Builders of gantries and feed axes drive a gear on their machine straight from a servo motor. Some of these axes are vertical and must stay put when power fails. They need an AC servo motor with a holding brake, position feedback, flying leads and a fitted pinion, ready to bolt on and wire to the drive they already use.

It must run smoothly at a few turns a minute. It works indoors at 0 to 40 °C, in oil mist and splashing coolant. A damaged feedback lead must be replaceable without resetting the feedback to the motor.

The maker is a mid-sized motor works with machining, press, winding and assembly shops. Regional suppliers offer castings, forgings, extrusions, mouldings, sheet metal, gears, heat treatment, electronics and standard parts.

| Target or limit | Value |
|---|---|
| Volume | 4,000 a year |
| Factory cost | €280 at most |
| Output | 2 kW; 9.55 N m at 2,000 r/min |
| Peak torque, top speed | 28.6 N m for 3 s; 3,000 r/min |
| Drive | 200 V class, three-phase; 13 A continuous, 40 A for 3 s |
| Brake | holds 13 N m unpowered; 24 V DC ±10 % |
| Feedback | 2,500 lines; A, B, Z, U, V, W; RS-422, 5 V |
| Shaft load, running | 490 N radial at the pinion, 196 N axial |
| Bearing life at that load, 2,000 r/min | 20,000 h |
| Machine face | pilot 110 h7, 6 high; four 9 mm holes on 145; 130 square |
| Shaft end | 22 h6, ending 55 mm from the face; key 8 × 7 |
| Pinion, to suit the machine's gear | module 1.75, 28 teeth, 20°, 14 wide, outer face 60 mm from the flange face |
| Length behind the face, leads aside | 260 mm |
| Mass | 14 kg |
| Sealing | IP65, lead ends excepted |

**Design reasoning**

**1. What the pinion does to the shaft**

The pinion's pitch radius is 24.5 mm. Rated torque gives 9.55 / 0.0245 = 390 N at the teeth, or 415 N with the 20° pressure angle. That is inside the 490 N rating. Peak torque gives 1,240 N for up to 3 s, so I size the shaft for that.

The load acts 53 mm in front of the flange face. The bearing centres lie 12.5 and 167 mm behind it. The front bearing therefore carries 490 × 220 / 154.5 = 698 N.

- **Front, 6205, fixed.** The wave washer adds 90 N to the 196 N axial load. The equivalent load is 0.56 × 698 + 1.85 × 286 = 920 N, and (14,000 / 920)³ million turns last about 29,000 h at 2,000 r/min.
- **Rear, 6204, floating** on the wave washer, because the aluminium housing grows more than the steel shaft.
- **Shaft, C45.** At peak, nominal bending is 1,240 N × 58 mm / 1,340 mm³ = 54 MPa at the front circlip groove, and about 60 MPa at the inner end of the pinion's keyway. Notch factors up to 3 make that 180 MPa at most, under C45's fatigue strength of about 250 MPa.

**2. Torque inside a 130 mm square and 260 mm**

The stator bore is 70 mm and the stack 80 mm long. Rated torque asks for a shear of 9.55 / (2π × 0.035² × 0.08) = 16 kPa at the bore, which suits a motor cooled by its own surface. Peak asks for three times that.

A distributed winding has end turns of about 30 mm. Mine, wound on single teeth, end 12.5 mm beyond the iron, or 14.5 mm at the front, where the jumpers lie on them. The distributed one would add about 33 mm to my 233 mm and break the length limit. So there are 12 slots and 8 poles, with 54 turns of 0.95 mm wire on each tooth.

This pairing cogs 24 times a turn, every 15°. Two magnet rings set 7.5° apart cancel the main part of it. One rotor sheet serves both rings: its ribs are shifted 3.75° from symmetry about the key tab, and half the sheets are turned over.

The magnets are N38UH arcs, 4 mm thick in the middle. At 3,000 r/min each pulls 0.0225 kg × 314² × 0.032 m = 71 N. A 0.3 mm glass wrap takes this at about 8 MPa and leaves 0.7 mm of running gap.

**3. A housing that cools, grips and lets the bolts in**

A die-cast housing needs a large tool with a long core. The cost aim favours a 6063 extrusion, whose fins come free along all 162 mm. Its corners are recessed so that M8 socket heads, 13 mm across, reach the flange with almost 2 mm to spare.

The housing is shrunk onto the stator with 0.18 mm of interference. Aluminium loses 0.00135 mm of it per kelvin. The slackest pair starts at 0.115 mm and keeps only 0.007 mm at an estimated 100 °C. A set screw therefore stands in a pocket made by ten notched sheets and locks the stack both ways. One extra punch in the stator die makes the notch, so no second die is needed.

**4. A brake wrapped round the rear bearing**

A brake in its own case behind the motor costs another casting and another sealed joint. Here the yoke's bore slips over the bearing boss, so 11 mm of brake and boss share the same length.

A permanent-magnet brake is compact, but releases only within a window of coil current. Springs need only enough current. Six springs of 92 N press a phenolic disc, rubbing on both faces at 44 mm radius: 6 × 92 × 0.40 × 2 × 0.044 = 19 N m. The required 13 N m holds down to a friction of 0.27. The coil takes 0.92 A. At 120 °C and 21.6 V it should pull 1,250 N across the 0.2 mm gap, an estimate to be tested.

**5. Feedback that keeps its gap when hot**

An optical disc fixed straight to the shaft, read by a board on the housing, is cheapest. But even just behind the rear bracket, such a disc would sit about 170 mm behind the fixed bearing. At 80 K of warming, housing and shaft differ by 170 × 11.5e-6 × 80 = 0.16 mm, most of a 0.2 mm reading gap.

So the encoder has its own hollow shaft and two 6802 bearings. It sits on a 9 mm taper, and a leaf spring keeps its body from turning. A pin clocks it to the poles, and slots in the leaf trim it by 10° each way.

**6. Keeping coolant out where wires come out**

A 25 × 40 × 7 lip seal closes the shaft. O-rings close both spigots, the encoder cup and the brake screws. A 2 mm gasket closes the lead box, and metal lands stop its squeeze at a quarter.

Four 2 mm² wires and two brake wires leave through separate holes in one rubber grommet. A tie under the phase wires' bush takes a pull at the housing. The encoder cable enters by a slot wide enough for its board plug, so a finished lead can be exchanged.

**7. Making it at 4,000 a year**

- **Flange, rear bracket, cup, lead box, clamp:** die-cast A380, drafted and cored, with 0.5 mm left where faces are machined.
- **Stator and rotor sheets:** stamped from 0.5 mm M400-50A and bonded.
- **Shaft, pinion, brake hub:** C45, turned. The pinion and hub are hobbed; the pinion's teeth are induction hardened.
- **Brake yoke, armature, plate:** mild steel, which in the first two also carries the flux. The yoke is turned; the flat pieces are laser cut and ground.
- **Bearing retainer, encoder leaf:** laser cut, with no press tool.
- **Encoder body and hollow shaft:** turned, with both bearing seats in one bore.
- **Insulators, wedges, bobbin, encoder cover:** moulded glass-filled PBT.
- **Grommet and cable bush:** moulded NBR.
- **Bought:** bearings, seals, magnets, code disc, receiver, lamp, wire, terminals and screws.

**8. Assembly and service**

1. Bond, insulate, wind and varnish the stator. Shrink the housing over it and fit the set screw.
2. Build the brake on the rear bracket with its disc centred, and close the rear.
3. Build the rotor, balance it by drilling the brass end plates, then magnetise it.
4. Clamp the front bearing in the flange, press it onto the shaft, and fit circlip and seal.
5. Guide the rotor in between centres. The rear bearing finds its seat before the hub's cone meets the disc.
6. Fit earth lug, gasket, lead box and sleeve.
7. Set the encoder on its taper, phase it, and close the cup.
8. Fit key, pinion, washer and screw.

To change the encoder lead, remove clamp and cup and pull the plug. The phasing screws stay tight.

**9. Check against the brief**

- **Volume:** not shown. Winding and assembly hours must be worked out for 80 motors a week, 50 weeks a year.
- **Cost:** not costed; parts and hours must be summed against €280 before release. The extrusion, cored castings, shared stator die and laser-cut flat parts serve it.
- **Output, peak torque and drive current:** to be tested. I expect 10.5 N m at 11.4 A with hot magnets, and the peak at 35 A.
- **Top speed:** to be tested. At 60 V per 1,000 r/min the winding makes 180 V at 3,000 r/min, so little torque is left there on a 200 V drive. The buyer must say how much is needed; 48 turns a tooth would make 160 V, at about 39 A peak.
- **Slow running:** to be tested.
- **Brake:** 19 N m by calculation, met with clean linings; release to be tested. It is for holding, and repeated stops would wear its gap open. It should release up to 0.43 mm; how many power-failure stops that allows is still to be calculated.
- **Feedback:** 2,500 lines and all six signals are met, RS-422 is not yet: the board needs two quad line drivers, which aren't in the model.
- **Shaft load and bearing life:** met for fatigue, about 29,000 h. Grease life near 100 °C isn't shown and must be settled with the bearing supplier. Peak torque exceeds the 490 N running load for up to 3 s. The front bearing then carries 1,770 N, inside its static 7,800 N, but the loss of life stays open until the buyer states how often peaks come.
- **Machine face, shaft end, pinion:** met as drawn: pilot 109.98 mm, 6 high; 9 mm holes on 145; shaft 21.987 to 22 mm, ending at 55; pinion face at 60. The pilot's h7 limits aren't in the model yet and must be added.
- **Length:** met, 233 mm.
- **Mass:** about 12 kg estimated; to be weighed.
- **IP65:** to be tested.
- **Temperature:** to be tested at 40 °C. The board plug is good to 105 °C and the seals are NBR, so a 100 °C housing leaves little margin. Unless it proves cooler, FKM seals and a 125 °C plug must replace them.
- **Lead exchange:** met; the 18.75 mm plug passes the 22 mm slot.

design.py (build123d, millimetres) builds the pieces and their assembly, and ends with product, the parts list, where each made piece names the folder of its shop programs. Its other words: bodies: what moves as one, the first standing still; joins: how the copies of a body hold; joints: a tree, each at 0 in the pose drawn; after: joints that move first; stops: copies that meet at the end of a range; springs: their two ends; cables: drawn only; order: each copy with the way it comes from, and how far; show: about six seconds of the product at work; stands: false if it is held, hung or bolted down; mounted: what a wall, door or bench holds; in_place: wound, tied or threaded where it sits; carries: the load of its use; yearly: how many are made in a year; spec: the ratings, loads, sizes and flows of such a product; drives: what moves each axis; tools: tool points with their payload; tolerances: datums, sizes and fits that matter, by piece. Part 1 of 3:

FILE: design.py
"""2 kW AC servo motor, 130 frame, with holding brake, optical encoder, flying leads and pinion.

Round pieces are built about z. In the motor z runs along the shaft from the flange face toward the pinion, and y points up.
Outlines are lists of (r, z) or (x, y); a third number is the radius of that corner.
"""
import math

from build123d import *


# Frame
FRAME = 130
HALF = FRAME / 2
RECESS = 43  # from the axis to the walls of the corner recesses
FLANGE_T = 12
HOUSING_L = 162
BRACKET_T = 6
HOUSING_REAR = -FLANGE_T - HOUSING_L
BRACKET_REAR = HOUSING_REAR - BRACKET_T
TIE_HOLES = [(sx * 32, sy * 58.5) for sy in (1, -1) for sx in (1, -1)]  # M5, at both ends of the housing
TIE_THREAD = 12
SPIGOT_L = 5
SPIGOT_PLAY = 0.04
ORING_CORD, ORING_GROOVE_W, ORING_GROOVE_DEPTH = 1.5, 2.1, 1.2
STOCK = 0.5  # on cast faces that are machined
DRAFT, CORE_DRAFT, SHALLOW_DRAFT = 1.5, 3, 8
LEAD_IN, EDGE = 0.5, 0.3
PITCH = {2.5: 0.45, 3: 0.5, 4: 0.7, 5: 0.8, 6: 1}
CLEAR = {2.5: 2.9, 3: 3.4, 4: 4.5, 5: 5.5, 6: 6.6}

# Housing
CORE_R = 64  # the round wall between the fins
SIDE_BAND = 35
FIN_T, FINS = 2, (21.5, 27.5, 34, RECESS - 1)
TOP_GROOVES, TOP_GROOVE_W, TOP_GROOVE_DEPTH = (31.5, 35, 38.5), 1.8, 1.3
WALL_GROOVES, WALL_GROOVE_W, WALL_GROOVE_DEPTH = (51.3, 54.3, 57.3, 60.3), 1.5, 1.1
EXTRUDED_BORE, FRONT_BORE, REAR_BORE = 115, 116, 121
SET_SCREW, SET_SCREW_AT = (4, 8), -66  # stands in a pocket of the stator and locks it both ways
PHASE_LEAD_D, PHASE_LEAD_AT = 10, -130  # the bushed way for the phase wires
PHASE_BUSH = (6.5, 13, 4.8, 1.5)  # bore, flange, neck's length and flange's thickness; the flange lies inside, where a pull seats it
BRAKE_LEAD_D, BRAKE_LEAD_AT = 8, -157
EARTH_AT = (-9, -157)  # across and along
NAMEPLATE, NAMEPLATE_T, NAMEPLATE_AT = (52, 39), 0.5, -62

FLANGE_CORNERS = 165
PILOT_D, PILOT_H = 110, 6
MOUNT_PCD, MOUNT_HOLE = 145, 9
TIE_SEAT_D, TIE_SEAT_DEPTH = 9.5, 5.5
FLANGE_WEB, FLANGE_HUB_R, RIB_T = 4, 31, 3.5
POCKET_RIM, POCKET_DEPTH, MOUNT_BOSS_D, TIE_BOSS_D = 2.5, 7.5, 15, 13  # the mounting face is cored out
SEAL = (25, 40, 7)  # shaft, bore, width
SEAL_LAND = SEAL[0] - 0.05  # the bearing passes it without scoring it
FRONT_BEARING, FRONT_BEARING_AT = (25, 52, 15), -20  # 6205 and its rear face
RETAINER_D, RETAINER_BORE, RETAINER_T, RETAINER_PCD = 69, 45, 3, 61
RETAINER_NIP, RETAINER_THREAD = 0.2, 8  # the ring stands proud of its seat, so that the retainer grips even the narrowest one of ISO 492
DISH_AT = 2  # the floor inside the pilot

# Rear bracket
NOTCH_R = 8
BRACKET_WEB, BRACKET_RING_R, BOSS_D, BOSS_PLAY = 4, 55.5, 56, 0.15
REAR_BEARING, REAR_BEARING_AT = (20, 47, 14), -174  # 6204 and its rear face
WAVE_WASHER_OD, WAVE_WASHER_ID, WAVE_WASHER_T, WAVE_WASHER_HIGH = 46.6, 39.2, 0.6, 2.2
BOSS_H, BRACKET_HOLE = 22, 18
BRAKE_PCD, BRAKE_SCREW_ANGLES = 112, (30, 150, 270)
SCREW_SEAL, SCREW_SEAL_DEPTH = (5, 1), 0.8  # an O-ring round each brake screw
CUP_SPIGOT_D, CUP_SPIGOT_H, CUP_SEAT_D = 74.4, 3, 100
CUP_ORING, CUP_GROOVE_D = 78, 81.4  # the O-ring's bore, and its groove's outside, in the milled seat of the cup
EJECTOR_MARKS, EJECTOR_MARK_DEPTH = {7: (35, 49.5), 5: (19.5, 59.5)}, 0.2  # diameter and place, beside each screw
WING_R, WING_PAD_H = 30, 4  # the pads that carry the encoder's spring

# Encoder cup and its outlet
CUP_D, CUP_DEPTH, CUP_WALL = 81, 53, 3
CUP_BASE, CUP_BASE_NOTCH, CUP_BASE_T, CUP_BLEND = 82, 28, 5, 1
CUP_HOLES = [(sx * 37.5, sy * 24.5) for sy in (1, -1) for sx in (1, -1)]
PAD_W, PAD_WALL = 48, 6.8
CUP_AT = BRACKET_REAR
SIGNAL_AT, SIGNAL_D = -218.5, 7
SIGNAL_SLOT = (22, 9)  # under the clamp; the board's plug passes it, so the finished lead goes in and out
CLAMP_R, CLAMP_L, CLAMP_W, CLAMP_H, CLAMP_WALL = 11, 37.5, 26, 3, 1.5
CLAMP_HOLES = [(12.5, 17), (12.5, -17)]
CLAMP_THREAD = 4.5  # blind
BUSH_D, BUSH_H = 10.5, 10.5
BUSH_FOOT_W, BUSH_FOOT_L = 18, 22  # the foot covers the slot
BEAD_W, BEAD_H, BEAD_R = 1.2, 0.5, 6.5  # a bead under the foot seals round the slot
WIRE_GRIP, TIE_GRIP = 0.2, 0.6  # on diameter: rubber on a wire, and a tie in rubber

# Terminal block and its outlet
BLOCK, BLOCK_AT, BLOCK_WALL = (50.5, 39, 15), -144.25, 2.5
GASKET_T, SQUEEZE = 2, 0.25  # the thinnest sheet, 1.8, is still squeezed by a sixth
LAND_D, LAND_H = 5.4, GASKET_T * (1 - SQUEEZE)  # a land round each screw, milled with the rim, sets the squeeze
BLOCK_Z = FRAME + LAND_H
BLOCK_TOP = BLOCK_Z + BLOCK[2]
POWER_AT = -135
BLOCK_HOLES = [(x - BLOCK_AT, y) for x in (POWER_AT, POWER_AT - 30) for y in (15, -15)]
BLOCK_BOSS_D = 7
GROMMET_D, GROMMET_ROOT, GROMMET_BLEND = 23.5, 17, 2
GROMMET_HOLE, GROMMET_BORE, SPOUT_D, SPOUT_AT, SPOUT_H = 15, 10.8, 12.8, 9, 17
GROMMET_LIP = (2.5, 2)  # width and thickness, under the block's roof
POWER_WAYS = {"U": (-1.1, 1.8), "V": (2.5, 1.8), "W": (2.5, -1.8), "earth": (-1.1, -1.8)}  # each wire has its own hole in the spout
BRAKE_WAYS = [(-4, -1.05), (-4, 1.05)]
SLEEVE_WALL = 0.5

# Stator: 12 slots, needle wound with 54 turns of 0.95 mm wire on each tooth; a phase is two paths of two coils, star connected
# 60 V per 1,000 r/min and 0.6 ohm between lines when cold; with hot magnets 11.4 A give 10.5 N m, and 35 A the peak torque
SLOTS, SHEET_T, SHEETS = 12, 0.5, 160
STACK = SHEET_T * SHEETS
STACK_FRONT = -32
STACK_REAR = STACK_FRONT - STACK
STATOR_D, STATOR_BORE = 118, 70
SHRINK_FIT = 0.18  # the housing goes on at 180 C, loses 0.00135 a kelvin and grips to 150 C; at rated load it reaches 100 C
SHRINK_BAND = (-0.03, 0.075)  # on the sheets' outside; in an H7 bore the slackest pair still grips at rated load
TOOTH_W, TOOTH_TIP, TOOTH_ROOT, SLOT_MOUTH = 10, 36.8, 52, 3.2
PEG_D, PEG_R, PEG_ANGLES = 3, 55.5, (30, 150, 270)
NOTCH_W, NOTCH_DEPTH, POCKET_SHEETS = SET_SCREW[0] + 0.1, 2.5, 10  # only these sheets are notched, so they make a closed pocket for the screw
LINER_T, LINER_R, LINER_LIP = 0.25, 0.3, 3.2  # the lips end with the tooth tips and leave the mouth open
CREEPAGE = 3  # liner and wedge stand this far beyond the iron, and lap as far at the slot's mouth; 200 V ask for 2.5
INSULATOR_T, INSULATOR_R, CAP_H, CAP_WALL, FENCE_H, FENCE_T = 1.5, 57.5, 5, 2, 12.5, 1.4
WEDGE_HEAD, WEDGE_WEB = 0.8, 1.2  # the wedge shuts the slot, and its web parts the two phases in it
NEEDLE_LANE = 2.6  # between two finished coils, for a needle 2.1 wide; a coil has 74 mm2 for 54 x 1.02 x 1.02 = 56 mm2 of enamelled wire

# Rotor: 8 poles in two staggered rings
POLES, STAGGER = 8, 7.5
ROTOR_D, CORE_SEAT = 60, 32
CORE_KEYWAY = (6, 3)  # width and depth; a tab of each sheet stands in it
POLE_RIB = (1.2, 0.8)  # width and height, between the magnets; the ribs lie half the stagger off the tab, and the front sheets are turned over
MAGNET_T, MAGNET_EDGE, MAGNET_SPAN = 4, 1.6, 42.5  # at 120 C the peak current leaves the edges under the knee of N38UH, 900 kA/m
WRAP_T = 0.3
BALANCE_D, BALANCE_T = 66, 4
COUNTER_HOLE_D, COUNTER_HOLE_R = 4, 23  # in each sheet, opposite the keyways, whose unbalance it cancels
TRIM_HOLE_D, TRIM_HOLE_R, TRIM_HOLE_ANGLES = 5, 27, (65, 115)  # in the balance plates, which face opposite ways and so cancel the keyways' couple

# Shaft: 22 h6 x 55, with the 8 x 7 key of this motor size
SHAFT_D, SHAFT_END, SHAFT_SHOULDER = 22, 55, 8
COLLAR_D, HUB_SEAT, NECK_D = 35, 25, 14
SLIP, TIGHT, PRESS = 0.02, 0.012, 0.04  # on diameter: pilot and brake hub, bearing seats, core seat
H6 = 0.01  # off the shaft end
END_BAND = (-0.013, 0)  # 22 h6 of ISO 286
KEY_W, KEY_H, KEYWAY_DEPTH, KEYWAY_HUB = 8, 7, 4, 3.3
PINION_KEY_L, PINION_KEY_AT, HUB_KEY_L = 40, 32, 18
CIRCLIP_25, CIRCLIP_32 = (23.9, 1.2, 4.4, 3, 4.2), (30.3, 1.5, 5.2, 3.6, 4.7)  # DIN 471: groove, thickness, lug, back, gap
CIRCLIP_PLAY = 0.1
CORE_PLAY = 0.4  # before the core's circlip: the stack is gauged to half a sheet each way, and magnets and plates stray too
TAPER_D, TAPER_AT, TAPER_L, TAPER = 9, -185, 14, 0.1  # the encoder's 9 mm 1:10 seat
NECK_AT = TAPER_AT + 3
TAPER_PIN, TAPER_PIN_DEPTH = (2, 6), 4  # in line with the keyways; it clocks the encoder's quill to the poles
FRONT_THREAD, REAR_THREAD = 14, 9  # M6 and M4 in the ends

# Pinion
PINION_MODULE, PINION_TEETH, PINION_W, PINION_FRONT = 1.75, 28, 14, 60
PINION_L = PINION_FRONT - SHAFT_SHOULDER
PINION_HUB_D, PINION_HUB_L = 42, 12
PINION_NECK_D = 34
END_WASHER_D, END_WASHER_T = 30, 5
END_WASHER_AT = SHAFT_END + 0.5
BACKLASH = 0.1
LOCK_WASHER = {4: (7, 1.2), 6: (9.9, 1.6)}  # DIN 7980: outside and thickness

# At 120 C and 21.6 V the coil pulls 1,250 N across the new gap, and more than the springs' 550 N until the gap has worn to 0.43
YOKE_D, YOKE_L = 120, 24
YOKE_AT = HOUSING_REAR + SPIGOT_L
COIL_GROOVE, COIL_GROOVE_DEPTH = (36, 49), 19
BOBBIN_T, BOBBIN_L, BOBBIN_PLAY = 1, 18.6, 0.2
LEAD_SLOT_W, LEAD_SLOT_DEPTH = 8, 16
ARMATURE_NOTCH, PLATE_NOTCH = (LEAD_SLOT_W, 4), (16, 10)  # width and depth; the plate's also clears the phase wires and their bush
AIR_GAP, ARMATURE_T, DISC_T, PLATE_T = 0.2, 4.8, 4, 3.8  # each set of spacers is ground to its measured armature and disc, for a gap of 0.20 to 0.23
ARMATURE_AT = YOKE_AT + YOKE_L + AIR_GAP
DISC_AT = ARMATURE_AT + ARMATURE_T
PLATE_AT = DISC_AT + DISC_T
ARMATURE_D, ARMATURE_BORE, PLATE_D, PLATE_BORE = 118, 60, 119, 62
DISC_D, LINING_BORE, LINING_H = 98, 78, 0.3  # only the outer ring rubs; the spacers keep a free disc within 1 mm of the axis
SPACER_D, SPACER_BORE, SPACER_R, SPACER_ANGLES, SPACER_L = 8, 4.2, 53.5, (60, 180, 300), AIR_GAP + ARMATURE_T + DISC_T
SPRING_D, SPRING_WIRE, SPRING_COILS, SPRING_FREE, SPRING_L = 8, 1.4, 7, 20.7, 16
SPRING_R, SPRING_POCKET_D, SPRING_ANGLES = 54.5, 8.5, range(15, 360, 60)
YOKE_THREAD = 10
SPLINE_MODULE, SPLINE_TEETH, SPLINE_W = 2, 27, 10  # its roots clear the rear bearing
HUB_LEAD_IN, DISC_LEAD_IN = (5, 3), 0.8  # the hub's cone, across and along, catches a disc that lies 2 mm off the axis
HUB_AT, HUB_L, HUB_BOSS_D = -144, 20, 38

# Encoder: 2,500 lines with A, B, Z and U, V, W
LEAF_T, LEAF_RINGS, LEAF_SCREW_R, LEAF_BRIDGE_W, WING_W, WING_END = 0.5, (12, 19.5, 36), 16, 3, 19, 34
LEAF_SIDE, LEAF_ARM_W, LEAF_SLIT = 27.5, 1, 0.8  # a stiff frame hangs on thin arms, so the body follows the shaft sideways but can't turn
HUB_ARM, WING_ARM = 13, 21  # how far the arms reach: along x from the hub, along y from the wings
PHASING = 10  # each way, in the wings' slots; ribs, tab, pin and quill bring U, V, W within 3 degrees of the poles
LEAF_AT = BRACKET_REAR - WING_PAD_H
ENCODER_AT = LEAF_AT - LEAF_T
ENCODER_D, ENCODER_LIP, ENCODER_RECESS_D = 50, 2, 38
ENCODER_BEARING, ENCODER_SPACER_L = (15, 24, 5), 11  # 6802
ENCODER_SPACER = (21, ENCODER_BEARING[1] - 0.1)
GLUE_GAP = 0.03  # on diameter, at the bonded bearings
ENCODER_SEAT_R = (ENCODER_BEARING[1] + GLUE_GAP) / 2
ENCODER_FLOOR = ENCODER_LIP + 2 * ENCODER_BEARING[2] + ENCODER_SPACER_L
CODE_DISC_D, CODE_DISC_T, CODE_DISC_SEAT, TRACK_R = 36, 1, 2.7, 15.5
CODE_DISC_PLAY = 0.8  # on diameter: room to centre the disc by its track, and for the quill to grow in the glass
MASK, MASK_GAP, RECEIVER = (6, 4, 0.5), 0.2, (6, 6, 2.8)  # the A and B windows alternate all over the mask, so its place doesn't change their phase
ENCODER_L = ENCODER_FLOOR + CODE_DISC_SEAT + CODE_DISC_T + MASK_GAP + MASK[2] + RECEIVER[2]
ENCODER_NOSE = ENCODER_FLOOR + CODE_DISC_SEAT + 3
GAP_SHIM = (15, 17.5, 0.3)  # under the quill's shoulder; it is picked from the gauged heights of disc and mask, and sets their gap within 0.03
QUILL_MOUTH, QUILL_SLOT = 1.5, (TAPER_PIN[0] + 0.1, 3.2)  # the quill reaches past the taper, with a slot for the shaft's pin
JACK_THREAD = 5  # the quill's M4 screw passes freely through it; an M5 screw lifts the quill off its taper
LAMP = (4.7, 6, 5.3, 0.5)  # TO-46: can, height over the lens, flange and its thickness; a beam within 1.5 degrees blurs 0.01 of the 0.039 line pitch
LAMP_D, LAMP_SEAT_D, LAMP_SEAT, LAMP_WAY_D, LAMP_SLOT_DEPTH = 4.8, 5.4, 6, 4, 6
PAD_RELIEF = (7.5, 2)  # under the solder joints of the lamp's wires
RIM_R, RIM_ANGLES, RIM_THREAD, BODY_THREAD = 21.75, (35, 145, 215, 325), 7.5, 7
BOARD_DOWEL, BOARD_DOWEL_DEPTH, BOARD_DOWEL_HOLE = (2, 8), 5.5, 2.05  # two dowels keep board and mask in place, with or without the screws
BOARD_T, BOARD_HOLE = 1.6, 9
COVER_H, COVER_WALL, COVER_WINDOW = 8, 1.5, 22.5
SOCKET_Y, PLUG = -21.5, (18.75, 4, 3.6)  # the mouth of the board's socket, at its lower edge, and what stands out of it
LOOP_R = 31  # the pairs run half round the encoder, which lets the cup come off with the plug still in

# Leads
POWER_WIRE_D, BRAKE_WIRE_D = 3, 1.6
BULLET_L, BULLET_D, BULLET_BARREL_L, BULLET_BARREL_D = 27, 8.2, 9, 5.6
TAB_L, TAB_D = 20, 4.6
TIE_W, TIE_T, TIE_HEAD = 2.5, 1, (5, 4.7, 3.6)
LUG_T, LUG_L, LUG_TUBE, LUG_WASHER = 1.6, 14, 4.2, (4.3, 9, 0.8)
SIGNAL_PLUG = (24, 22, 14)
SLEEVE_PATH = [  # x, y, z and outside diameter
    (POWER_AT, 0, BLOCK_TOP + SPOUT_AT + SPOUT_H / 2 + 1, SPOUT_D + 2 * SLEEVE_WALL), (-137, 0, 173, 13.5), (-144, 0, 184, 13), (-157, -1, 194, 12),
    (-171, -2, 198, 11.5), (-186, -3, 198, 11.5), (-203, -5, 191, 12), (-223, -7, 176, 13.5), (-240, -9, 158, 15.5), (-253, -11, 138, 16),
    (-261, -13, 118, 12), (-263, -14, 101, 11.5), (-262, -15, 82, 13.5), (-260.5, -15, 62, 15), (-262, -15, 42, 12.5), (-262, -15.5, 31, 12), (-262, -16, 21, 13)]
BULLETS = {"U": ((-249.5, -31.5, 7.5), -64, 6), "V": ((-238.5, -31, 3.7), -71, 4), "W": ((-233, -22, 8), -60, 0), "earth": ((-247.5, -23, 9), -52, 12)}  # wire end, heading, rise
TABS = [((-288, 4.5, 6), 146, 0), ((-289.5, -1.5, 9), 146, 0)]
SIGNAL_PATH = [(-217, -4, 123), (-214, -18, 131), (-222, -43, 132), (-228, -61, 124), (-223, -75, 114), (-209, -80, 104), (-176, -78, 87), (-120, -74, 70),
               (-79, -72, 57), (-46, -72, 40), (-26, -83, 32), (-5, -84, 12), (23, -53, 4), (38, -27, 4), (44, 10, 4)]
SIGNAL_END = (44, 45, SIGNAL_PLUG[2] / 2)


def polar(r, angle):
    return r * math.cos(math.radians(angle)), r * math.sin(math.radians(angle))


def circle_of(r, angles):
    return [polar(r, a) for a in angles]


def turned(point, angle):
    c, s = polar(1, angle)
    return (point[0] * c - point[1] * s, point[0] * s + point[1] * c, *point[2:])


def slope(angle):
    return math.tan(math.radians(angle))


def outline(points, plane=Plane.XY):
    """A closed outline with its corner radii."""
    with BuildSketch(plane) as flat:
        Polygon(*[p[:2] for p in points], align=None)
        for radius in {p[2] for p in points if len(p) > 2}:
            corners = [Vector(p[:2]) for p in points if p[2:] == (radius,)]
            fillet([v for v in flat.vertices() if any((Vector(v) - c).length < 1e-4 for c in corners)], radius)
    return flat.sketch


def section(points):
    """The half section of a round piece."""
    return outline(points, Plane.XZ)


def ring(bore, d, z0, z1, edge=0):
    """Half section of a ring, with its edges broken."""
    a, b = bore / 2, d / 2
    if not edge:
        return [(a, z0), (b, z0), (b, z1), (a, z1)]
    return [(a + edge, z0), (b - edge, z0), (b, z0 + edge), (b, z1 - edge), (b - edge, z1), (a + edge, z1), (a, z1 - edge), (a, z0 + edge)]


def post(d, z0, z1, angle):
    """A round boss or core pin that is d across at z1, its tip, and widens toward z0."""
    with BuildPart() as body:
        revolve(section([(0, z0), (d / 2 + abs(z1 - z0) * slope(angle), z0), (d / 2, z1), (0, z1)]), Axis.Z)
    return body.part


def drafted(flat, height, angle, radius=0):
    """A prism on that sketch whose walls lean in, its tip's edges rounded; a negative height goes toward -z."""
    with BuildPart() as prism:
        extrude(flat, abs(height), dir=(0, 0, math.copysign(1, height)))
        neutral = Plane((0, 0, flat.bounding_box().min.Z), z_dir=(0, 0, math.copysign(1, height)))
        draft(prism.faces().filter_by(lambda f: abs(f.normal_at().Z) < 0.5), neutral, angle)
        if radius:
            fillet(prism.faces().sort_by(Axis.Z)[-1 if height > 0 else 0].edges(), radius)
    return prism.part


def drill_depth(d, thread):
    return thread + 3 * PITCH[d]


def tapped(d, thread):
    """A blind tapped hole from z = 0 downward, with its tap drill."""
    core, deep = (d - PITCH[d]) / 2, drill_depth(d, thread)
    with BuildPart() as hole:
        revolve(section([(0, 0), (d / 2, 0), (d / 2, -thread), (core, -thread), (core, -deep), (0, -deep - core * slope(20))]), Axis.Z)
    return hole.part


def reamed(d, depth):
    """A blind dowel hole from z = 0 downward, with its lead-in and the drilled hole under it."""
    core, deep = d / 2 - 0.1, depth + 1
    with BuildPart() as hole:
        revolve(section([(0, 0), (d / 2 + EDGE, 0), (d / 2, -EDGE), (d / 2, -depth), (core, -depth), (core, -deep), (0, -deep - core * slope(20))]), Axis.Z)
    return hole.part


def under(z):
    """A face that looks toward -z."""
    return Plane((0, 0, z), x_dir=(1, 0, 0), z_dir=(0, 0, -1))


def teeth(module, count, tip, root, thinner):
    """Involute teeth of 20 degrees, the first on +x."""
    pitch = module * count / 2
    base = pitch * math.cos(math.radians(20))
    involute = lambda r: math.tan(math.acos(base / r)) - math.acos(base / r)
    half = lambda r: math.degrees((math.pi * module / 2 - thinner) / (2 * pitch) + involute(pitch) - involute(max(r, base)))
    radii = [max(root, base) + (tip - max(root, base)) * k / 4 for k in range(5)]
    step = 360 / count
    with BuildSketch() as wheel:
        with BuildLine():
            for a in (k * step for k in range(count)):
                for side in (-1, 1):
                    Spline(*[polar(r, a + side * half(r)) for r in radii])
                    if root < base:
                        Line(polar(root, a + side * half(root)), polar(base, a + side * half(base)))
                ThreePointArc(polar(tip, a - half(tip)), polar(tip, a), polar(tip, a + half(tip)))
                ThreePointArc(polar(root, a + half(root)), polar(root, a + step / 2), polar(root, a + step - half(root)))
        make_face()
    return wheel.sketch


def keyed_bore(d):
    """The keyway of a hub, toward +x."""
    return outline([(0, -KEY_W / 2), (d / 2 + KEYWAY_HUB, -KEY_W / 2), (d / 2 + KEYWAY_HUB, KEY_W / 2), (0, KEY_W / 2)])


def spigot(bore, face, way):
    """A bracket's spigot with its O-ring groove, from its tip to the face that seats on the housing."""
    r, root = (bore - SPIGOT_PLAY) / 2, bore / 2 - ORING_GROOVE_DEPTH
    a, b = (SPIGOT_L + ORING_GROOVE_W) / 2, (SPIGOT_L - ORING_GROOVE_W) / 2
    steps = [(r - 0.3, SPIGOT_L), (r, SPIGOT_L - 0.6), (r, a), (root, a), (root, b), (r, b), (r, 0)]
    return [(x, face + way * z) for x, z in steps]


# ---- Housing: its origin is the middle of the front face

def housing_profile():
    with BuildSketch() as profile:
        Circle(CORE_R)
        RectangleRounded(FRAME, SIDE_BAND, 0.5)
        RectangleRounded(2 * RECESS, FRAME, 1)
        with Locations(*[(0, s * y) for y in FINS for s in (1, -1)]):
            RectangleRounded(FRAME, FIN_T, 0.7)
        with Locations(*[(s * x, t * HALF) for x in TOP_GROOVES for s in (1, -1) for t in (1, -1)]):
            SlotOverall(2 * TOP_GROOVE_DEPTH, TOP_GROOVE_W, rotation=90, mode=Mode.SUBTRACT)
        with Locations(*[(s * RECESS, t * y) for y in WALL_GROOVES for s in (1, -1) for t in (1, -1)]):
            SlotOverall(2 * WALL_GROOVE_DEPTH, WALL_GROOVE_W, mode=Mode.SUBTRACT)
        fillet([v for v in profile.vertices() if abs(math.hypot(v.X, v.Y) - CORE_R) < 1e-4], 0.6)
    return profile.sketch


SEAT_FRONT, SEAT_REAR = STACK_FRONT + FLANGE_T, STACK_REAR + FLANGE_T - 3
HOUSING_BORE = [  # from the rear: brake room, stator seat, flange seat
    (REAR_BORE / 2 + 0.5, -HOUSING_L), (REAR_BORE / 2, -HOUSING_L + 1), (REAR_BORE / 2, SEAT_REAR - 4), (STATOR_D / 2, SEAT_REAR),
    (STATOR_D / 2, SEAT_FRONT), (FRONT_BORE / 2, SEAT_FRONT), (FRONT_BORE / 2, -1), (FRONT_BORE / 2 + 0.5, 0)]


def make_housing():
    with BuildPart() as housing:
        extrude(housing_profile(), -HOUSING_L, dir=(0, 0, 1))
        revolve(section([(0, -HOUSING_L), *HOUSING_BORE, (0, 0)]), Axis.Z, mode=Mode.SUBTRACT)
        with Locations(Plane.XY, under(-HOUSING_L)), Locations(*TIE_HOLES):
            add(tapped(5, TIE_THREAD), mode=Mode.SUBTRACT)
        top = Plane((0, HALF, FLANGE_T), x_dir=(0, 0, 1), z_dir=(0, 1, 0))
        with BuildSketch(top):
            with Locations((PHASE_LEAD_AT, 0)):
                Circle(PHASE_LEAD_D / 2)
            with Locations((BRAKE_LEAD_AT, 0)):
                Circle(BRAKE_LEAD_D / 2)
            with Locations(EARTH_AT[::-1]):
                Circle(4 / 2)
            with Locations(*[(BLOCK_AT + x, y) for x, y in BLOCK_HOLES]):
                Circle(3 / 2)
        extrude(amount=-12, mode=Mode.SUBTRACT)
        with Locations(Plane((-HALF, 0, SET_SCREW_AT + FLANGE_T), z_dir=(-1, 0, 0))):
            Hole(SET_SCREW[0] / 2, SET_SCREW[1])
    return housing.part


def make_nameplate():
    with BuildPart() as plate:
        with BuildSketch():
            RectangleRounded(*NAMEPLATE, 1)
        extrude(amount=NAMEPLATE_T)
    return plate.part


# ---- Front flange: its origin is the middle of the mounting face

CORNERS = (45, 135, 225, 315)
MOUNT_HOLES = circle_of(MOUNT_PCD / 2, CORNERS)
RETAINER_HOLES = circle_of(RETAINER_PCD / 2, CORNERS)
BEARING_FRONT = FRONT_BEARING_AT + FRONT_BEARING[2]
SEAL_AT = PILOT_H - SEAL[2] - 0.3
FLANGE_HOLE_R = 18  # clears the circlip
FLANGE_HUB_AT = FRONT_BEARING_AT + RETAINER_NIP
FLANGE_BEARING_BORE = [(FRONT_BEARING[1] / 2 + LEAD_IN, FLANGE_HUB_AT), (FRONT_BEARING[1] / 2, FLANGE_HUB_AT + LEAD_IN), (FRONT_BEARING[1] / 2, BEARING_FRONT),
                       (RETAINER_BORE / 2, BEARING_FRONT), (RETAINER_BORE / 2, BEARING_FRONT + 1), (FLANGE_HOLE_R, BEARING_FRONT + 1), (FLANGE_HOLE_R, SEAL_AT)]
FLANGE_SEAL_BORE = [(SEAL[1] / 2 + 0.3, PILOT_H), (SEAL[1] / 2, PILOT_H - 1), (SEAL[1] / 2, SEAL_AT)]
FLANGE_SPIGOT = spigot(FRONT_BORE, -FLANGE_T, -1)
FLANGE_PILOT = [((PILOT_D - SLIP) / 2 - LEAD_IN, PILOT_H), ((PILOT_D - SLIP) / 2, PILOT_H - LEAD_IN), ((PILOT_D - SLIP) / 2, 0)]


def flange_pockets():
    """Between the pilot, the rim and the screws."""
    rim, mount, (x, y), boss = HALF - POCKET_RIM, MOUNT_HOLES[0][0] - MOUNT_BOSS_D / 2, TIE_HOLES[0], TIE_BOSS_D / 2
    hook = [(rim, mount + 6.5, 1.2), (mount + MOUNT_BOSS_D, mount + 6.5, 1.2), (mount + MOUNT_BOSS_D, mount, 5), (mount, mount, 1.2)]  # round a mounting hole
    side = [*[(a, -b, r) for a, b, r in hook[::-1]], *hook]
    top = [(boss - x, mount), (x - boss, mount), (x - boss, rim, 1.5), (boss - x, rim, 1.5)]
    corner = [(x + 1, mount), *[(b, a, r) for a, b, r in hook[::-1]], (x + boss, rim, 1.2), (x + boss, y - boss, 3), (x + 1, y - boss, 1.2)]
    with BuildSketch(Plane.XY.offset(STOCK)) as pockets:
        with PolarLocations(0, 2):
            for points in (side, top, corner, [(-p[0], *p[1:]) for p in corner[::-1]]):
                add(outline(points))
        Circle(PILOT_D / 2 + POCKET_RIM, mode=Mode.SUBTRACT)
        fillet([v for v in pockets.vertices() if abs(math.hypot(v.X, v.Y) - PILOT_D / 2 - POCKET_RIM) < 1e-4 and abs(v.Y) > 1], 1.2)
    return pockets.sketch


def flange_casting():
    back, front, dish, floor = -FLANGE_T - STOCK, PILOT_H + STOCK, DISH_AT, DISH_AT - FLANGE_WEB
    tip, hub = back - SPIGOT_L, FLANGE_HUB_AT - STOCK
    pilot, seat, bore, seal = PILOT_D / 2 + STOCK, FRONT_BORE / 2 + STOCK, FRONT_BEARING[1] / 2 - STOCK, SEAL[1] / 2 - STOCK
    with BuildPart() as casting:
        with BuildSketch(Plane.XY.offset(back)) as plate:
            Rectangle(FRAME, FRAME)
            Circle(FLANGE_CORNERS / 2, mode=Mode.INTERSECT)
            fillet(plate.vertices(), 1.5)
        extrude(amount=FLANGE_T + 2 * STOCK, taper=DRAFT)
        with Locations((0, 0, 0)):
            Hole(PILOT_D / 2 - 1)
        revolve(section([
            (seal, front), (seal + 3.7, front), (seal + 4, dish, 1.5), (pilot - 4, dish, 1.5), (pilot - 3.7, front),
            (pilot - 0.1, front), (pilot + 0.1, STOCK), (seat + 0.1, back), (seat - 0.1, tip), (seat - 4.3, tip), (pilot - 3.2, floor, 2),
            (FLANGE_HUB_R + 0.8, floor, 2), (FLANGE_HUB_R, hub), (bore + 0.3, hub), (bore - 0.4, BEARING_FRONT - STOCK, 1), (FLANGE_HOLE_R - STOCK, BEARING_FRONT - STOCK),
            (FLANGE_HOLE_R - STOCK - 0.3, SEAL_AT + STOCK), (seal - 0.4, SEAL_AT + STOCK, 0.8)]), Axis.Z)
        with BuildSketch(Plane.XY.offset(floor + 1)):
            with PolarLocations((FLANGE_HUB_R + pilot) / 2, 8, CORNERS[0] / 2):
                Rectangle(pilot - FLANGE_HUB_R, RIB_T + 0.6)
        extrude(amount=back - floor - 1, taper=CORE_DRAFT)
        with Locations(*RETAINER_HOLES):
            add(post(8.5, floor + 1, hub, DRAFT))
            add(post(2.5, hub, hub + 10, DRAFT), mode=Mode.SUBTRACT)
            add(post(3.1, dish, dish - 9, CORE_DRAFT), mode=Mode.SUBTRACT)
        for pocket in flange_pockets().faces():
            add(drafted(pocket, -POCKET_DEPTH - STOCK, CORE_DRAFT, 0.6), mode=Mode.SUBTRACT)
        with Locations(*MOUNT_HOLES):
            add(post(MOUNT_HOLE - 1.8, STOCK, back, CORE_DRAFT), mode=Mode.SUBTRACT)
        with Locations(*TIE_HOLES):
            add(post(TIE_SEAT_D - 1.4, STOCK, STOCK - TIE_SEAT_DEPTH, CORE_DRAFT), mode=Mode.SUBTRACT)
    return casting.part


def make_front_flange():
    with BuildPart() as flange:
        add(flange_casting())
        revolve(section([*FLANGE_SEAL_BORE, *FLANGE_BEARING_BORE[::-1], (45, FLANGE_HUB_AT), (45, FLANGE_SPIGOT[0][1]), *FLANGE_SPIGOT, (FRAME, -FLANGE_T),
                         (FRAME, 0), *FLANGE_PILOT[::-1]]), Axis.Z, mode=Mode.INTERSECT)
        with Locations(*MOUNT_HOLES):
            Hole(MOUNT_HOLE / 2)
        with Locations(*TIE_HOLES):
            CounterBoreHole(CLEAR[5] / 2, TIE_SEAT_D / 2, TIE_SEAT_DEPTH)
        with Locations(under(FLANGE_HUB_AT)), Locations(*RETAINER_HOLES):
            add(tapped(4, RETAINER_THREAD), mode=Mode.SUBTRACT)  # blind, so that no oil passes the seal by
    return flange.part


def make_bearing_retainer():
    with BuildPart() as retainer:
        revolve(section(ring(RETAINER_BORE, RETAINER_D, 0, RETAINER_T)), Axis.Z)
        with Locations(*RETAINER_HOLES):
            Hole(CLEAR[4] / 2)
    return retainer.part


# ---- Rear bracket: its origin is the middle of the outer face

BRAKE_HOLES = circle_of(BRAKE_PCD / 2, BRAKE_SCREW_ANGLES)
WING_HOLES = [(WING_R, 0), (-WING_R, 0)]
SMALL_THREAD = 6  # M3 in the castings
SINK_D = 9  # ISO 10642, M4
SCREW_SEAL_D = SCREW_SEAL[0] + 2 * SCREW_SEAL[1]
SPRING_SEAT = REAR_BEARING_AT - WAVE_WASHER_HIGH - BRACKET_REAR
BRACKET_BORE = [(REAR_BEARING[1] / 2 + LEAD_IN, BOSS_H), (REAR_BEARING[1] / 2, BOSS_H - LEAD_IN), (REAR_BEARING[1] / 2, SPRING_SEAT), (BRACKET_HOLE / 2, SPRING_SEAT), (BRACKET_HOLE / 2, 0)]
BRACKET_BOSS = [((BOSS_D - BOSS_PLAY) / 2 - LEAD_IN, BOSS_H), ((BOSS_D - BOSS_PLAY) / 2, BOSS_H - LEAD_IN), ((BOSS_D - BOSS_PLAY) / 2, BRACKET_T + SPIGOT_L)]
BRACKET_SPIGOT = spigot(REAR_BORE, BRACKET_T, 1)


def cross(half, notch, inside, outside):
    """A square with its corners notched."""
    quarter = [(half, notch, outside), (notch, notch, inside), (notch, half, outside)]
    return [turned(p, a) for a in (0, 90, 180, 270) for p in quarter]


def bracket_casting():
    face, top, boss = BRACKET_T + STOCK, BRACKET_T + SPIGOT_L + STOCK, BOSS_H + STOCK
    seat, bore, outer, cup = REAR_BORE / 2 + STOCK, REAR_BEARING[1] / 2 - STOCK, BOSS_D / 2 + STOCK, CUP_SPIGOT_D / 2
    with BuildPart() as casting:
        add(drafted(outline(cross(HALF, RECESS, NOTCH_R, 1.5), Plane.XY.offset(face)), -face, DRAFT))
        Hole(seat - 2)
        revolve(section([
            (BRACKET_HOLE / 2 - STOCK - 0.25, 0), (cup - 3.2, 0, 0.8), (cup - 3, -CUP_SPIGOT_H), (cup - 0.5, -CUP_SPIGOT_H), (cup + 0.3, 0.8 - CUP_SPIGOT_H), (cup + 0.4, -STOCK),
            (CUP_SEAT_D / 2, -STOCK), (CUP_SEAT_D / 2 + STOCK, 0), (seat, 0),
            (seat + 0.1, face), (seat - 0.1, top), (BRACKET_RING_R, top), (BRACKET_RING_R - 0.5, BRACKET_WEB, 1.5), (outer + 0.4, BRACKET_WEB, 1.5), (outer - 0.2, boss),
            (bore + 0.3, boss), (bore - 0.4, SPRING_SEAT + STOCK, 1), (BRACKET_HOLE / 2 - STOCK, SPRING_SEAT + STOCK)]), Axis.Z)
        with BuildSketch(Plane.XY.offset(1)):
            with PolarLocations((outer + BRACKET_RING_R) / 2, 6, BRAKE_SCREW_ANGLES[0]):
                Rectangle(BRACKET_RING_R - outer + 4, RIB_T + 0.6)
        extrude(amount=top - 2.5, taper=CORE_DRAFT)
        with Locations(*circle_of(BRAKE_PCD / 2 - 0.5, BRAKE_SCREW_ANGLES)):
            add(post(9, 1, top, CORE_DRAFT))
        with Locations(*BRAKE_HOLES):
            add(post(3.1, top, 2.5, CORE_DRAFT), mode=Mode.SUBTRACT)
        with Locations(*CUP_HOLES, *WING_HOLES):
            add(post(7.5, 1, top - 1, CORE_DRAFT))
        with Locations(*WING_HOLES):
            add(post(7, 1, -WING_PAD_H - STOCK, CORE_DRAFT))
        for d, (x, y) in EJECTOR_MARKS.items():
            with GridLocations(2 * x, 2 * y, 2, 2):
                add(post(d, 0, EJECTOR_MARK_DEPTH, 10), mode=Mode.SUBTRACT)
    return casting.part


def make_rear_bracket():
    with BuildPart() as bracket:
        add(bracket_casting())
        revolve(section([*BRACKET_BORE[::-1], *BRACKET_BOSS, *BRACKET_SPIGOT, (FRAME, BRACKET_T), (FRAME, -WING_PAD_H), (BRACKET_HOLE / 2, -WING_PAD_H)]), Axis.Z, mode=Mode.INTERSECT)
        revolve(section(ring(CUP_SPIGOT_D, CUP_SEAT_D + 4, -WING_PAD_H, 0)), Axis.Z, mode=Mode.SUBTRACT)
        revolve(section(ring(CUP_GROOVE_D - 2 * ORING_GROOVE_W, CUP_GROOVE_D, 0, ORING_GROOVE_DEPTH)), Axis.Z, mode=Mode.SUBTRACT)
        with Locations(*TIE_HOLES):
            Hole(CLEAR[5] / 2)
        with Locations(under(0)), Locations(*[(x, -y) for x, y in BRAKE_HOLES]):
            CounterSinkHole(CLEAR[4] / 2, SINK_D / 2, counter_sink_angle=90)
        with Locations((0, 0, BRACKET_T + SPIGOT_L)), Locations(*BRAKE_HOLES):
            Hole(SCREW_SEAL_D / 2, SCREW_SEAL_DEPTH)
        with Locations(under(0)), Locations(*CUP_HOLES):
            add(tapped(3, SMALL_THREAD), mode=Mode.SUBTRACT)
        with Locations(under(-WING_PAD_H)), Locations(*WING_HOLES):
            add(tapped(3, SMALL_THREAD), mode=Mode.SUBTRACT)
    return bracket.part


# ---- Encoder cup: its origin is the middle of the mouth

SIGNAL_ON_CUP = SIGNAL_AT - CUP_AT
SLOT_MIDDLE = (SIGNAL_SLOT[0] - SIGNAL_SLOT[1]) / 2  # from the cable toward the bracket


def cup_room():
    """The inside of the cup."""
    depth, r = CUP_DEPTH - CUP_WALL, CUP_D / 2 - CUP_WALL
    with BuildPart() as room:
        add(post(2 * (r - depth * slope(DRAFT)), STOCK, -depth, DRAFT))
        with BuildSketch(Plane.XY.offset(STOCK)):
            with Locations((0, (CUP_BASE / 2 - PAD_WALL) / 2)):
                RectangleRounded(PAD_W - 2 * CUP_WALL, CUP_BASE / 2 - PAD_WALL, 5)
        extrude(amount=-depth - STOCK + 2, taper=DRAFT)
        fillet(room.faces().sort_by(Axis.Z)[0].edges(), 1.5)
    return room.part


def cup_base():
    """The notched base, and the blend from it up the cup's wall."""
    foot = CUP_D / 2 - CUP_BASE_T * slope(DRAFT)
    with BuildPart() as base:
        add(drafted(outline(cross(CUP_BASE / 2, CUP_BASE_NOTCH, 2, 1), Plane.XY.offset(STOCK)), -CUP_BASE_T - STOCK - 3, DRAFT))
        revolve(section([(0, STOCK), (CUP_BASE, STOCK), (CUP_BASE, -CUP_BASE_T), (foot - 0.02, -CUP_BASE_T, CUP_BLEND), (foot - 0.2, -CUP_BASE_T - 2), (0, -CUP_BASE_T - 2)]), Axis.Z, mode=Mode.INTERSECT)
    return base.part


def cup_casting():
    top, r = CUP_BASE / 2, CUP_D / 2
    with BuildPart() as casting:
        add(cup_base())
        revolve(section([(0, STOCK), (r + STOCK * slope(DRAFT), STOCK), (r - CUP_DEPTH * slope(DRAFT), -CUP_DEPTH, 1.5), (0, -CUP_DEPTH)]), Axis.Z)
        with BuildSketch(Plane.XY.offset(STOCK)):
            with Locations((0, (top + 2 * STOCK) / 2)):
                RectangleRounded(PAD_W + 1, top + 2 * STOCK, 1)
        extrude(amount=-CUP_DEPTH - STOCK, taper=DRAFT / 2)
        add(cup_room(), mode=Mode.SUBTRACT)
        fillet([e for e in casting.edges().filter_by(GeomType.HYPERBOLA) if abs(e.center().X) > PAD_W / 2 - 1 and e.length > CUP_DEPTH / 2], 1)  # where the pad meets the cone
    return casting.part


def make_encoder_cup():
    with BuildPart() as cup:
        add(cup_casting())
        pad = Plane((0, CUP_BASE / 2, SIGNAL_ON_CUP), x_dir=(0, 0, 1), z_dir=(0, 1, 0))
        for milled in (Plane.XY, pad):
            split(bisect_by=milled, keep=Keep.BOTTOM)
        with Locations(*CUP_HOLES):
            Hole(CLEAR[3] / 2)
        with BuildSketch(pad):
            with Locations((SLOT_MIDDLE, 0)):
                SlotOverall(*SIGNAL_SLOT)
        extrude(amount=-PAD_WALL, mode=Mode.SUBTRACT)
        with Locations(pad), Locations(*CLAMP_HOLES):
            add(tapped(3, CLAMP_THREAD), mode=Mode.SUBTRACT)
    return cup.part


def bush_foot(play=0):
    r = BUSH_FOOT_W / 2 + play
    with BuildSketch() as foot:
        Circle(r)
        add(outline([(0, -r), (BUSH_FOOT_L + play, -r, 2), (BUSH_FOOT_L + play, r, 2), (0, r)]))
    return foot.sketch


def clamp_back():
    """The raised back of the cable clamp, from its round end to the bracket."""
    with BuildSketch() as back:
        Circle(CLAMP_R)
        with Locations((CLAMP_L / 2, 0)):
            Rectangle(CLAMP_L, 2 * CLAMP_R)
    return back.sketch


def make_cable_clamp():
    x, y = CLAMP_HOLES[0]
    side = [(-2, CLAMP_R - 0.5), (x - 4, y + 5, 3), (x + 4.5, y + 5, 2), (x + 11.5, CLAMP_W / 2, 2), (CLAMP_L, CLAMP_W / 2)]
    with BuildPart() as clamp:
        with BuildSketch(Plane.XY.offset(CLAMP_WALL), mode=Mode.PRIVATE) as plate:
            add(outline([*[(p[0], -p[1], *p[2:]) for p in side], *side[::-1]]))
            add(clamp_back())
        add(drafted(plate.sketch, -CLAMP_WALL, SHALLOW_DRAFT / 2))
        with Locations((0, 0, CLAMP_WALL)):
            add(drafted(clamp_back(), CLAMP_H - CLAMP_WALL, SHALLOW_DRAFT / 2))
        with BuildSketch(mode=Mode.PRIVATE) as pockets:
            add(bush_foot(0.5))
            with Locations(((BUSH_FOOT_L + CLAMP_L) / 2, 0)):
                RectangleRounded(CLAMP_L - BUSH_FOOT_L - 2 * CLAMP_WALL - 1, 2 * (CLAMP_R - CLAMP_WALL), 1)
        for pocket in pockets.sketch.faces():
            add(drafted(pocket, CLAMP_H - CLAMP_WALL, SHALLOW_DRAFT), mode=Mode.SUBTRACT)
        add(post(BUSH_D + 2, CLAMP_H, CLAMP_H - CLAMP_WALL, SHALLOW_DRAFT), mode=Mode.SUBTRACT)
        with Locations(*CLAMP_HOLES):
            add(post(CLEAR[3], 0, CLAMP_WALL, SHALLOW_DRAFT), mode=Mode.SUBTRACT)
    return clamp.part


def make_signal_bush():
    """As moulded: the clamp presses its bead flat, which is a quarter of foot and bead."""
    r, neck, bore = BUSH_D / 2, BUSH_D / 2 + 0.9, (SIGNAL_D - WIRE_GRIP) / 2
    with BuildPart() as bush:
        extrude(bush_foot(), CLAMP_H - CLAMP_WALL, dir=(0, 0, 1))
        revolve(section([(0, 0), (neck, 0), (neck, CLAMP_H + 1), (r, CLAMP_H + 2), (r, BUSH_H, 0.6), (0, BUSH_H)]), Axis.Z)
        with BuildSketch():
            with Locations((SLOT_MIDDLE, 0)):
                SlotCenterToCenter(2 * SLOT_MIDDLE, 2 * BEAD_R + BEAD_W)
                SlotCenterToCenter(2 * SLOT_MIDDLE, 2 * BEAD_R - BEAD_W, mode=Mode.SUBTRACT)
        extrude(amount=-BEAD_H)
        Hole(bore)
    return bush.part


# ---- Terminal block: its origin is the middle of the open side

POWER_ON_BLOCK = (POWER_AT - BLOCK_AT, 0)


def block_opening(grow=0):
    """The room in the block, between its screw bosses."""
    with BuildSketch() as opening:
        Rectangle(BLOCK[0] - 2 * BLOCK_WALL - 2 * grow, BLOCK[1] - 2 * BLOCK_WALL - 2 * grow)
        for x, y in BLOCK_HOLES:
            reach = (x + BLOCK_AT < POWER_AT) * BLOCK_BOSS_D
            with Locations((x - reach / 2, y + math.copysign(BLOCK_BOSS_D / 2, y))):
                RectangleRounded(BLOCK_BOSS_D + reach + 2 * grow, 2 * BLOCK_BOSS_D + 2 * grow, BLOCK_BOSS_D / 2 - 0.5, mode=Mode.SUBTRACT)
        sharp = [v for v in opening.vertices() if abs(abs(v.X) - BLOCK[0] / 2 + BLOCK_WALL + grow) < 1e-4 or abs(abs(v.Y) - BLOCK[1] / 2 + BLOCK_WALL + grow) < 1e-4]
        fillet(sharp, 1.5)
    return opening.sketch


def block_casting():
    with BuildPart() as casting:
        with BuildSketch(Plane.XY.offset(-STOCK)):
            RectangleRounded(*BLOCK[:2], 1)
        extrude(amount=BLOCK[2] + STOCK, taper=DRAFT)
        fillet(casting.faces().sort_by(Axis.Z)[-1].edges(), 0.4)
        with Locations((0, 0, -STOCK)):
            add(drafted(block_opening(), BLOCK[2] + STOCK - BLOCK_WALL, CORE_DRAFT, 0.6), mode=Mode.SUBTRACT)
        with Locations(POWER_ON_BLOCK):
            add(post(GROMMET_HOLE, BLOCK[2] - BLOCK_WALL, BLOCK[2], CORE_DRAFT), mode=Mode.SUBTRACT)
        with Locations(*BLOCK_HOLES):
            add(post(LAND_D + STOCK, 0, -LAND_H - STOCK, CORE_DRAFT))
    return casting.part


def make_terminal_block():
    with BuildPart() as block:
        add(block_casting())
        split(bisect_by=Plane.XY, keep=Keep.TOP)
        with Locations(*BLOCK_HOLES):
            Cylinder(LAND_D / 2, LAND_H, align=(Align.CENTER, Align.CENTER, Align.MAX))
            Hole(CLEAR[3] / 2)
    return block.part


def make_block_gasket():
    with BuildPart() as gasket:
        with BuildSketch():
            RectangleRounded(BLOCK[0] + 1, BLOCK[1] + 1, 1.5)
            add(block_opening(1), mode=Mode.SUBTRACT)
            with Locations(*BLOCK_HOLES):
                Circle(LAND_D / 2 + 0.3, mode=Mode.SUBTRACT)
        extrude(amount=GASKET_T)
    return gasket.part


def make_power_grommet():
    """As moulded: the block's hole squeezes its neck by a sixth, and the tie its spout."""
    bore, hole, rim, spout = GROMMET_BORE / 2, GROMMET_HOLE / 2, GROMMET_D / 2, (SPOUT_D + TIE_GRIP) / 2
    neck, lip, root, low = hole + 0.45, hole + GROMMET_LIP[0], GROMMET_ROOT / 2, -BLOCK_WALL - GROMMET_LIP[1]
    with BuildPart() as grommet:
        revolve(section([
            (bore + 1, low - 1.5), (hole - 0.3, low - 1.5), (lip, low), (lip, -BLOCK_WALL), (neck, -BLOCK_WALL), (neck, 0), (rim, 0), (rim, 2.5, 1),
            (root, 2.5, GROMMET_BLEND), (root - 1, SPOUT_AT), (spout, SPOUT_AT), (spout, SPOUT_H), (0, SPOUT_H), (0, SPOUT_AT), (bore - 0.2, SPOUT_AT), (bore, -BLOCK_WALL)]), Axis.Z)
        for ways, wire in ((POWER_WAYS.values(), POWER_WIRE_D), (BRAKE_WAYS, BRAKE_WIRE_D)):
            with Locations(*ways):
                Hole((wire - WIRE_GRIP) / 2)
    return grommet.part


# ---- Stator

SLOT_HALF = 180 / SLOTS
TOOTH_ANGLES = [k * 360 / SLOTS for k in range(SLOTS)]
LINER_L = STACK + 2 * CREEPAGE
COIL_FROM, COIL_TO = TOOTH_TIP + LINER_T + WEDGE_HEAD + 0.05, TOOTH_ROOT - LINER_T - 0.15
POCKET_FIRST = round((SET_SCREW_AT - STACK_REAR) / SHEET_T - POCKET_SHEETS / 2)
POCKET_LAYERS = range(POCKET_FIRST, POCKET_FIRST + POCKET_SHEETS)


def slot_side(inset=0):
    """Half of the slot that lies about +y: under the tooth's tip, up its flank and along the root to the slot's middle."""
    tip, root, flank = TOOTH_TIP + inset, TOOTH_ROOT - inset, TOOTH_W / 2 + inset
    mouth = tip * slope(SLOT_HALF) - SLOT_MOUTH / 2 / math.cos(math.radians(SLOT_HALF))
    return [turned(p, -SLOT_HALF) for p in [(-mouth, tip), (-flank, tip), (-flank, root), (-root * slope(SLOT_HALF), root)]]


def slot_outline():
    mouth, tip, root, middle = slot_side()
    side = [(SLOT_MOUTH / 2, STATOR_BORE / 2 - 2), (*mouth, 0.3), (*tip, 0.4), (*root, 0.4)]
    return [*side, (*middle, 0.4), *[(-p[0], *p[1:]) for p in side[::-1]]]


def stator_notch():
    r, w = STATOR_D / 2, NOTCH_W / 2
    return [(-r - 2, -w), (NOTCH_DEPTH - r, -w, 0.4), (NOTCH_DEPTH - r, w, 0.4), (-r - 2, w)]

def toothed_ring(d, bore):
    with BuildSketch() as flat:
        Circle(d / 2)
        Circle(bore / 2, mode=Mode.SUBTRACT)
        with PolarLocations(0, SLOTS, SLOT_HALF):
            add(outline(slot_outline()), mode=Mode.SUBTRACT)
    return flat.sketch


def make_stator_sheet():
    with BuildPart() as sheet:
        with BuildSketch():
            add(toothed_ring(STATOR_D + SHRINK_FIT, STATOR_BORE))
            with Locations(*circle_of(PEG_R, PEG_ANGLES)):
                Circle(PEG_D / 2, mode=Mode.SUBTRACT)
        extrude(amount=SHEET_T)
    return sheet.part


def make_pocket_sheet():
    with BuildPart() as sheet:
        add(make_stator_sheet())
        extrude(outline(stator_notch()), SHEET_T, dir=(0, 0, 1), mode=Mode.SUBTRACT)
    return sheet.part


def cap_hollows():
    """Each tooth's cap is cored out from the iron's side."""
    with BuildPart() as hollows:
        with BuildSketch():
            with PolarLocations((COIL_FROM + COIL_TO) / 2, SLOTS):
                RectangleRounded(COIL_TO - COIL_FROM - CAP_WALL, TOOTH_W - 2 * CAP_WALL, 1)
        extrude(amount=CAP_H - CAP_WALL, taper=DRAFT)
    return hollows.part


def make_end_insulator():
    with BuildPart() as tooth:
        with BuildSketch(Plane.XZ.offset(-TOOTH_ROOT - FENCE_T / 2)) as cap:
            Rectangle(TOOTH_W, CAP_H, align=(Align.CENTER, Align.MIN))
            fillet(cap.vertices().group_by(Axis.Y)[-1], CAP_H - CREEPAGE - 0.2)
        extrude(amount=TOOTH_ROOT - TOOTH_TIP + FENCE_T)
        with BuildSketch(mode=Mode.PRIVATE) as fences:
            with Locations((0, TOOTH_TIP - FENCE_T / 2)):
                Rectangle(TOOTH_W + 4, FENCE_T)
            with Locations((0, TOOTH_TIP)):
                Rectangle(TOOTH_W - 1, 2 * (COIL_FROM - TOOTH_TIP))  # keeps the wire off the wedge's room
            with Locations((0, TOOTH_ROOT + FENCE_T / 2)):
                Rectangle(2 * TOOTH_W, FENCE_T)
        for fence in fences.sketch.faces():
            add(drafted(fence, FENCE_H, 0.6))
    with BuildPart() as insulator:
        extrude(toothed_ring(2 * INSULATOR_R, STATOR_BORE + 0.6), INSULATOR_T)
        with PolarLocations(0, SLOTS):
            add(tooth.part)
        add(cap_hollows(), mode=Mode.SUBTRACT)
        with Locations(*circle_of(PEG_R, PEG_ANGLES)):
            add(post(PEG_D - 0.25, 0, -2.5, DRAFT))
    return insulator.part


def liner_line(inset):
    """The folded section of a slot liner, at that distance from the iron."""
    mouth, tip, root, middle = slot_side(inset)
    lip = turned((-TOOTH_W / 2 - LINER_LIP, TOOTH_TIP + inset), -SLOT_HALF)
    radius = LINER_R + LINER_T - inset
    side = [lip, (*tip, radius), (*root, radius)]
    return [*side, (*middle, radius), *[(-p[0], *p[1:]) for p in side[::-1]]]


def make_slot_liner():
    with BuildPart() as liner:
        extrude(outline([*liner_line(0), *liner_line(LINER_T)[::-1]]), LINER_L, dir=(0, 0, 1))
    return liner.part


def wedge_section():
    """A head that lies on both lips of the liner, and a web up the needle's lane."""
    seat, tip = TOOTH_TIP + LINER_T, TOOTH_W / 2 + LINER_T + LINER_R
    rise = lambda y: y / math.cos(math.radians(SLOT_HALF))
    web, low, high = WEDGE_WEB / 2, rise(seat + WEDGE_HEAD), rise(COIL_TO)
    edge = [turned((-tip, y), -SLOT_HALF) for y in (seat, seat + WEDGE_HEAD)]
    side = [*edge, (web, low - web * slope(SLOT_HALF), 0.3), (web - (high - low) * slope(0.5), high - 0.2)]
    return [(0, rise(seat)), *side, *[(-p[0], *p[1:]) for p in side[::-1]]]


def make_slot_wedge():
    with BuildPart() as wedge:
        extrude(outline(wedge_section()), LINER_L, dir=(0, 0, 1))
    return wedge.part


def coil_build(y):
    """How thick the winding lies at that height on the tooth."""
    return y * slope(SLOT_HALF) - NEEDLE_LANE / 2 / math.cos(math.radians(SLOT_HALF)) - TOOTH_W / 2 - LINER_T


def make_stator_coil():
    w, length, corner = TOOTH_W + 2 * LINER_T, STACK + 2 * CAP_H, CAP_H - CREEPAGE
    with BuildPart() as coil:
        for y in (COIL_FROM, COIL_TO):
            with BuildSketch(Plane.XZ.offset(-y)):
                RectangleRounded(w + 2 * coil_build(y), length + 2 * coil_build(y), corner + coil_build(y))
        loft()
        with BuildSketch(Plane.XZ):
            RectangleRounded(w, length, corner)
        extrude(amount=-TOOTH_ROOT, mode=Mode.SUBTRACT)
    return coil.part


# ---- Rotor: the shaft's origin lies in the flange face

HUB_FRONT = HUB_AT + HUB_L
COLLAR_FRONT = STACK_REAR - BALANCE_T
REAR_BEARING_FRONT = REAR_BEARING_AT + REAR_BEARING[2]
SHAFT_TAIL = TAPER_AT - TAPER_L
CORE_CLIP_AT = STACK_FRONT + BALANCE_T + CORE_PLAY
CIRCLIP_GROOVES = [(clip[0], z, z + way * (clip[1] + CIRCLIP_PLAY)) for clip, z, way in ((CIRCLIP_25, BEARING_FRONT, 1), (CIRCLIP_32, CORE_CLIP_AT, 1), (CIRCLIP_25, HUB_AT, -1))]
KEYWAYS = [  # middle, length, seat, width, depth
    (PINION_KEY_AT, PINION_KEY_L, SHAFT_D, KEY_W, KEYWAY_DEPTH), (HUB_AT + HUB_L / 2, HUB_KEY_L, HUB_SEAT, KEY_W, KEYWAY_DEPTH),
    ((FRONT_BEARING_AT + STACK_REAR) / 2, FRONT_BEARING_AT - STACK_REAR + CORE_KEYWAY[0], CORE_SEAT, *CORE_KEYWAY)]
SHAFT_FRONT_STEPS = [  # diameter, from, to
    (SHAFT_D - H6, SHAFT_END, SHAFT_SHOULDER), (SEAL_LAND, SHAFT_SHOULDER, BEARING_FRONT + 1), (FRONT_BEARING[0] + TIGHT, BEARING_FRONT + 1, FRONT_BEARING_AT),
    (CORE_SEAT + PRESS, FRONT_BEARING_AT, COLLAR_FRONT), (COLLAR_D, COLLAR_FRONT, HUB_FRONT)]
SHAFT_REAR_STEPS = [(NECK_D, NECK_AT, REAR_BEARING_AT - 1), (REAR_BEARING[0] + TIGHT, REAR_BEARING_AT - 1, REAR_BEARING_FRONT), (HUB_SEAT - SLIP, REAR_BEARING_FRONT, HUB_FRONT)]
SHAFT_TAPER = [((TAPER_D - TAPER_L * TAPER) / 2 - 0.3, SHAFT_TAIL), ((TAPER_D - (TAPER_L - 0.3) * TAPER) / 2, SHAFT_TAIL + 0.3), (TAPER_D / 2, TAPER_AT), (TAPER_D / 2, NECK_AT)]


def stepped(steps, edge=0.3):
    """The outline of rising steps, each with a lead-in; a low step is all lead-in."""
    points = []
    for d, a, b in steps:
        low = points and d / 2 - points[-1][0] < 2 * edge
        points += [*[(d / 2 - edge, a)] * (not low), (d / 2, a + math.copysign(2 * edge, b - a)), (d / 2, b)]
    return points


def make_shaft():
    with BuildPart() as shaft:
        revolve(section([(0, SHAFT_END), *stepped(SHAFT_FRONT_STEPS), *stepped(SHAFT_REAR_STEPS)[::-1], *SHAFT_TAPER[::-1], (0, SHAFT_TAIL)]), Axis.Z)
        for groove, z0, z1 in CIRCLIP_GROOVES:
            revolve(section(ring(groove, COLLAR_D, z0, z1)), Axis.Z, mode=Mode.SUBTRACT)
        for z, length, d, width, depth in KEYWAYS:
            with BuildSketch(Plane((0, d / 2 - depth, z), x_dir=(0, 0, 1), z_dir=(0, 1, 0))):
                SlotOverall(length, width)
            extrude(amount=KEY_H, mode=Mode.SUBTRACT)
        for end, d, thread in ((Plane.XY.offset(SHAFT_END), 6, FRONT_THREAD), (under(SHAFT_TAIL), 4, REAR_THREAD)):
            with Locations(end):
                add(tapped(d, thread), mode=Mode.SUBTRACT)
                CounterSinkHole(d / 2, d / 2 + 0.5, 2, counter_sink_angle=60)  # centre
        with Locations(Plane((0, TAPER_D / 2, TAPER_AT), z_dir=(0, 1, 0))):
            add(reamed(TAPER_PIN[0], TAPER_PIN_DEPTH), mode=Mode.SUBTRACT)
    return shaft.part
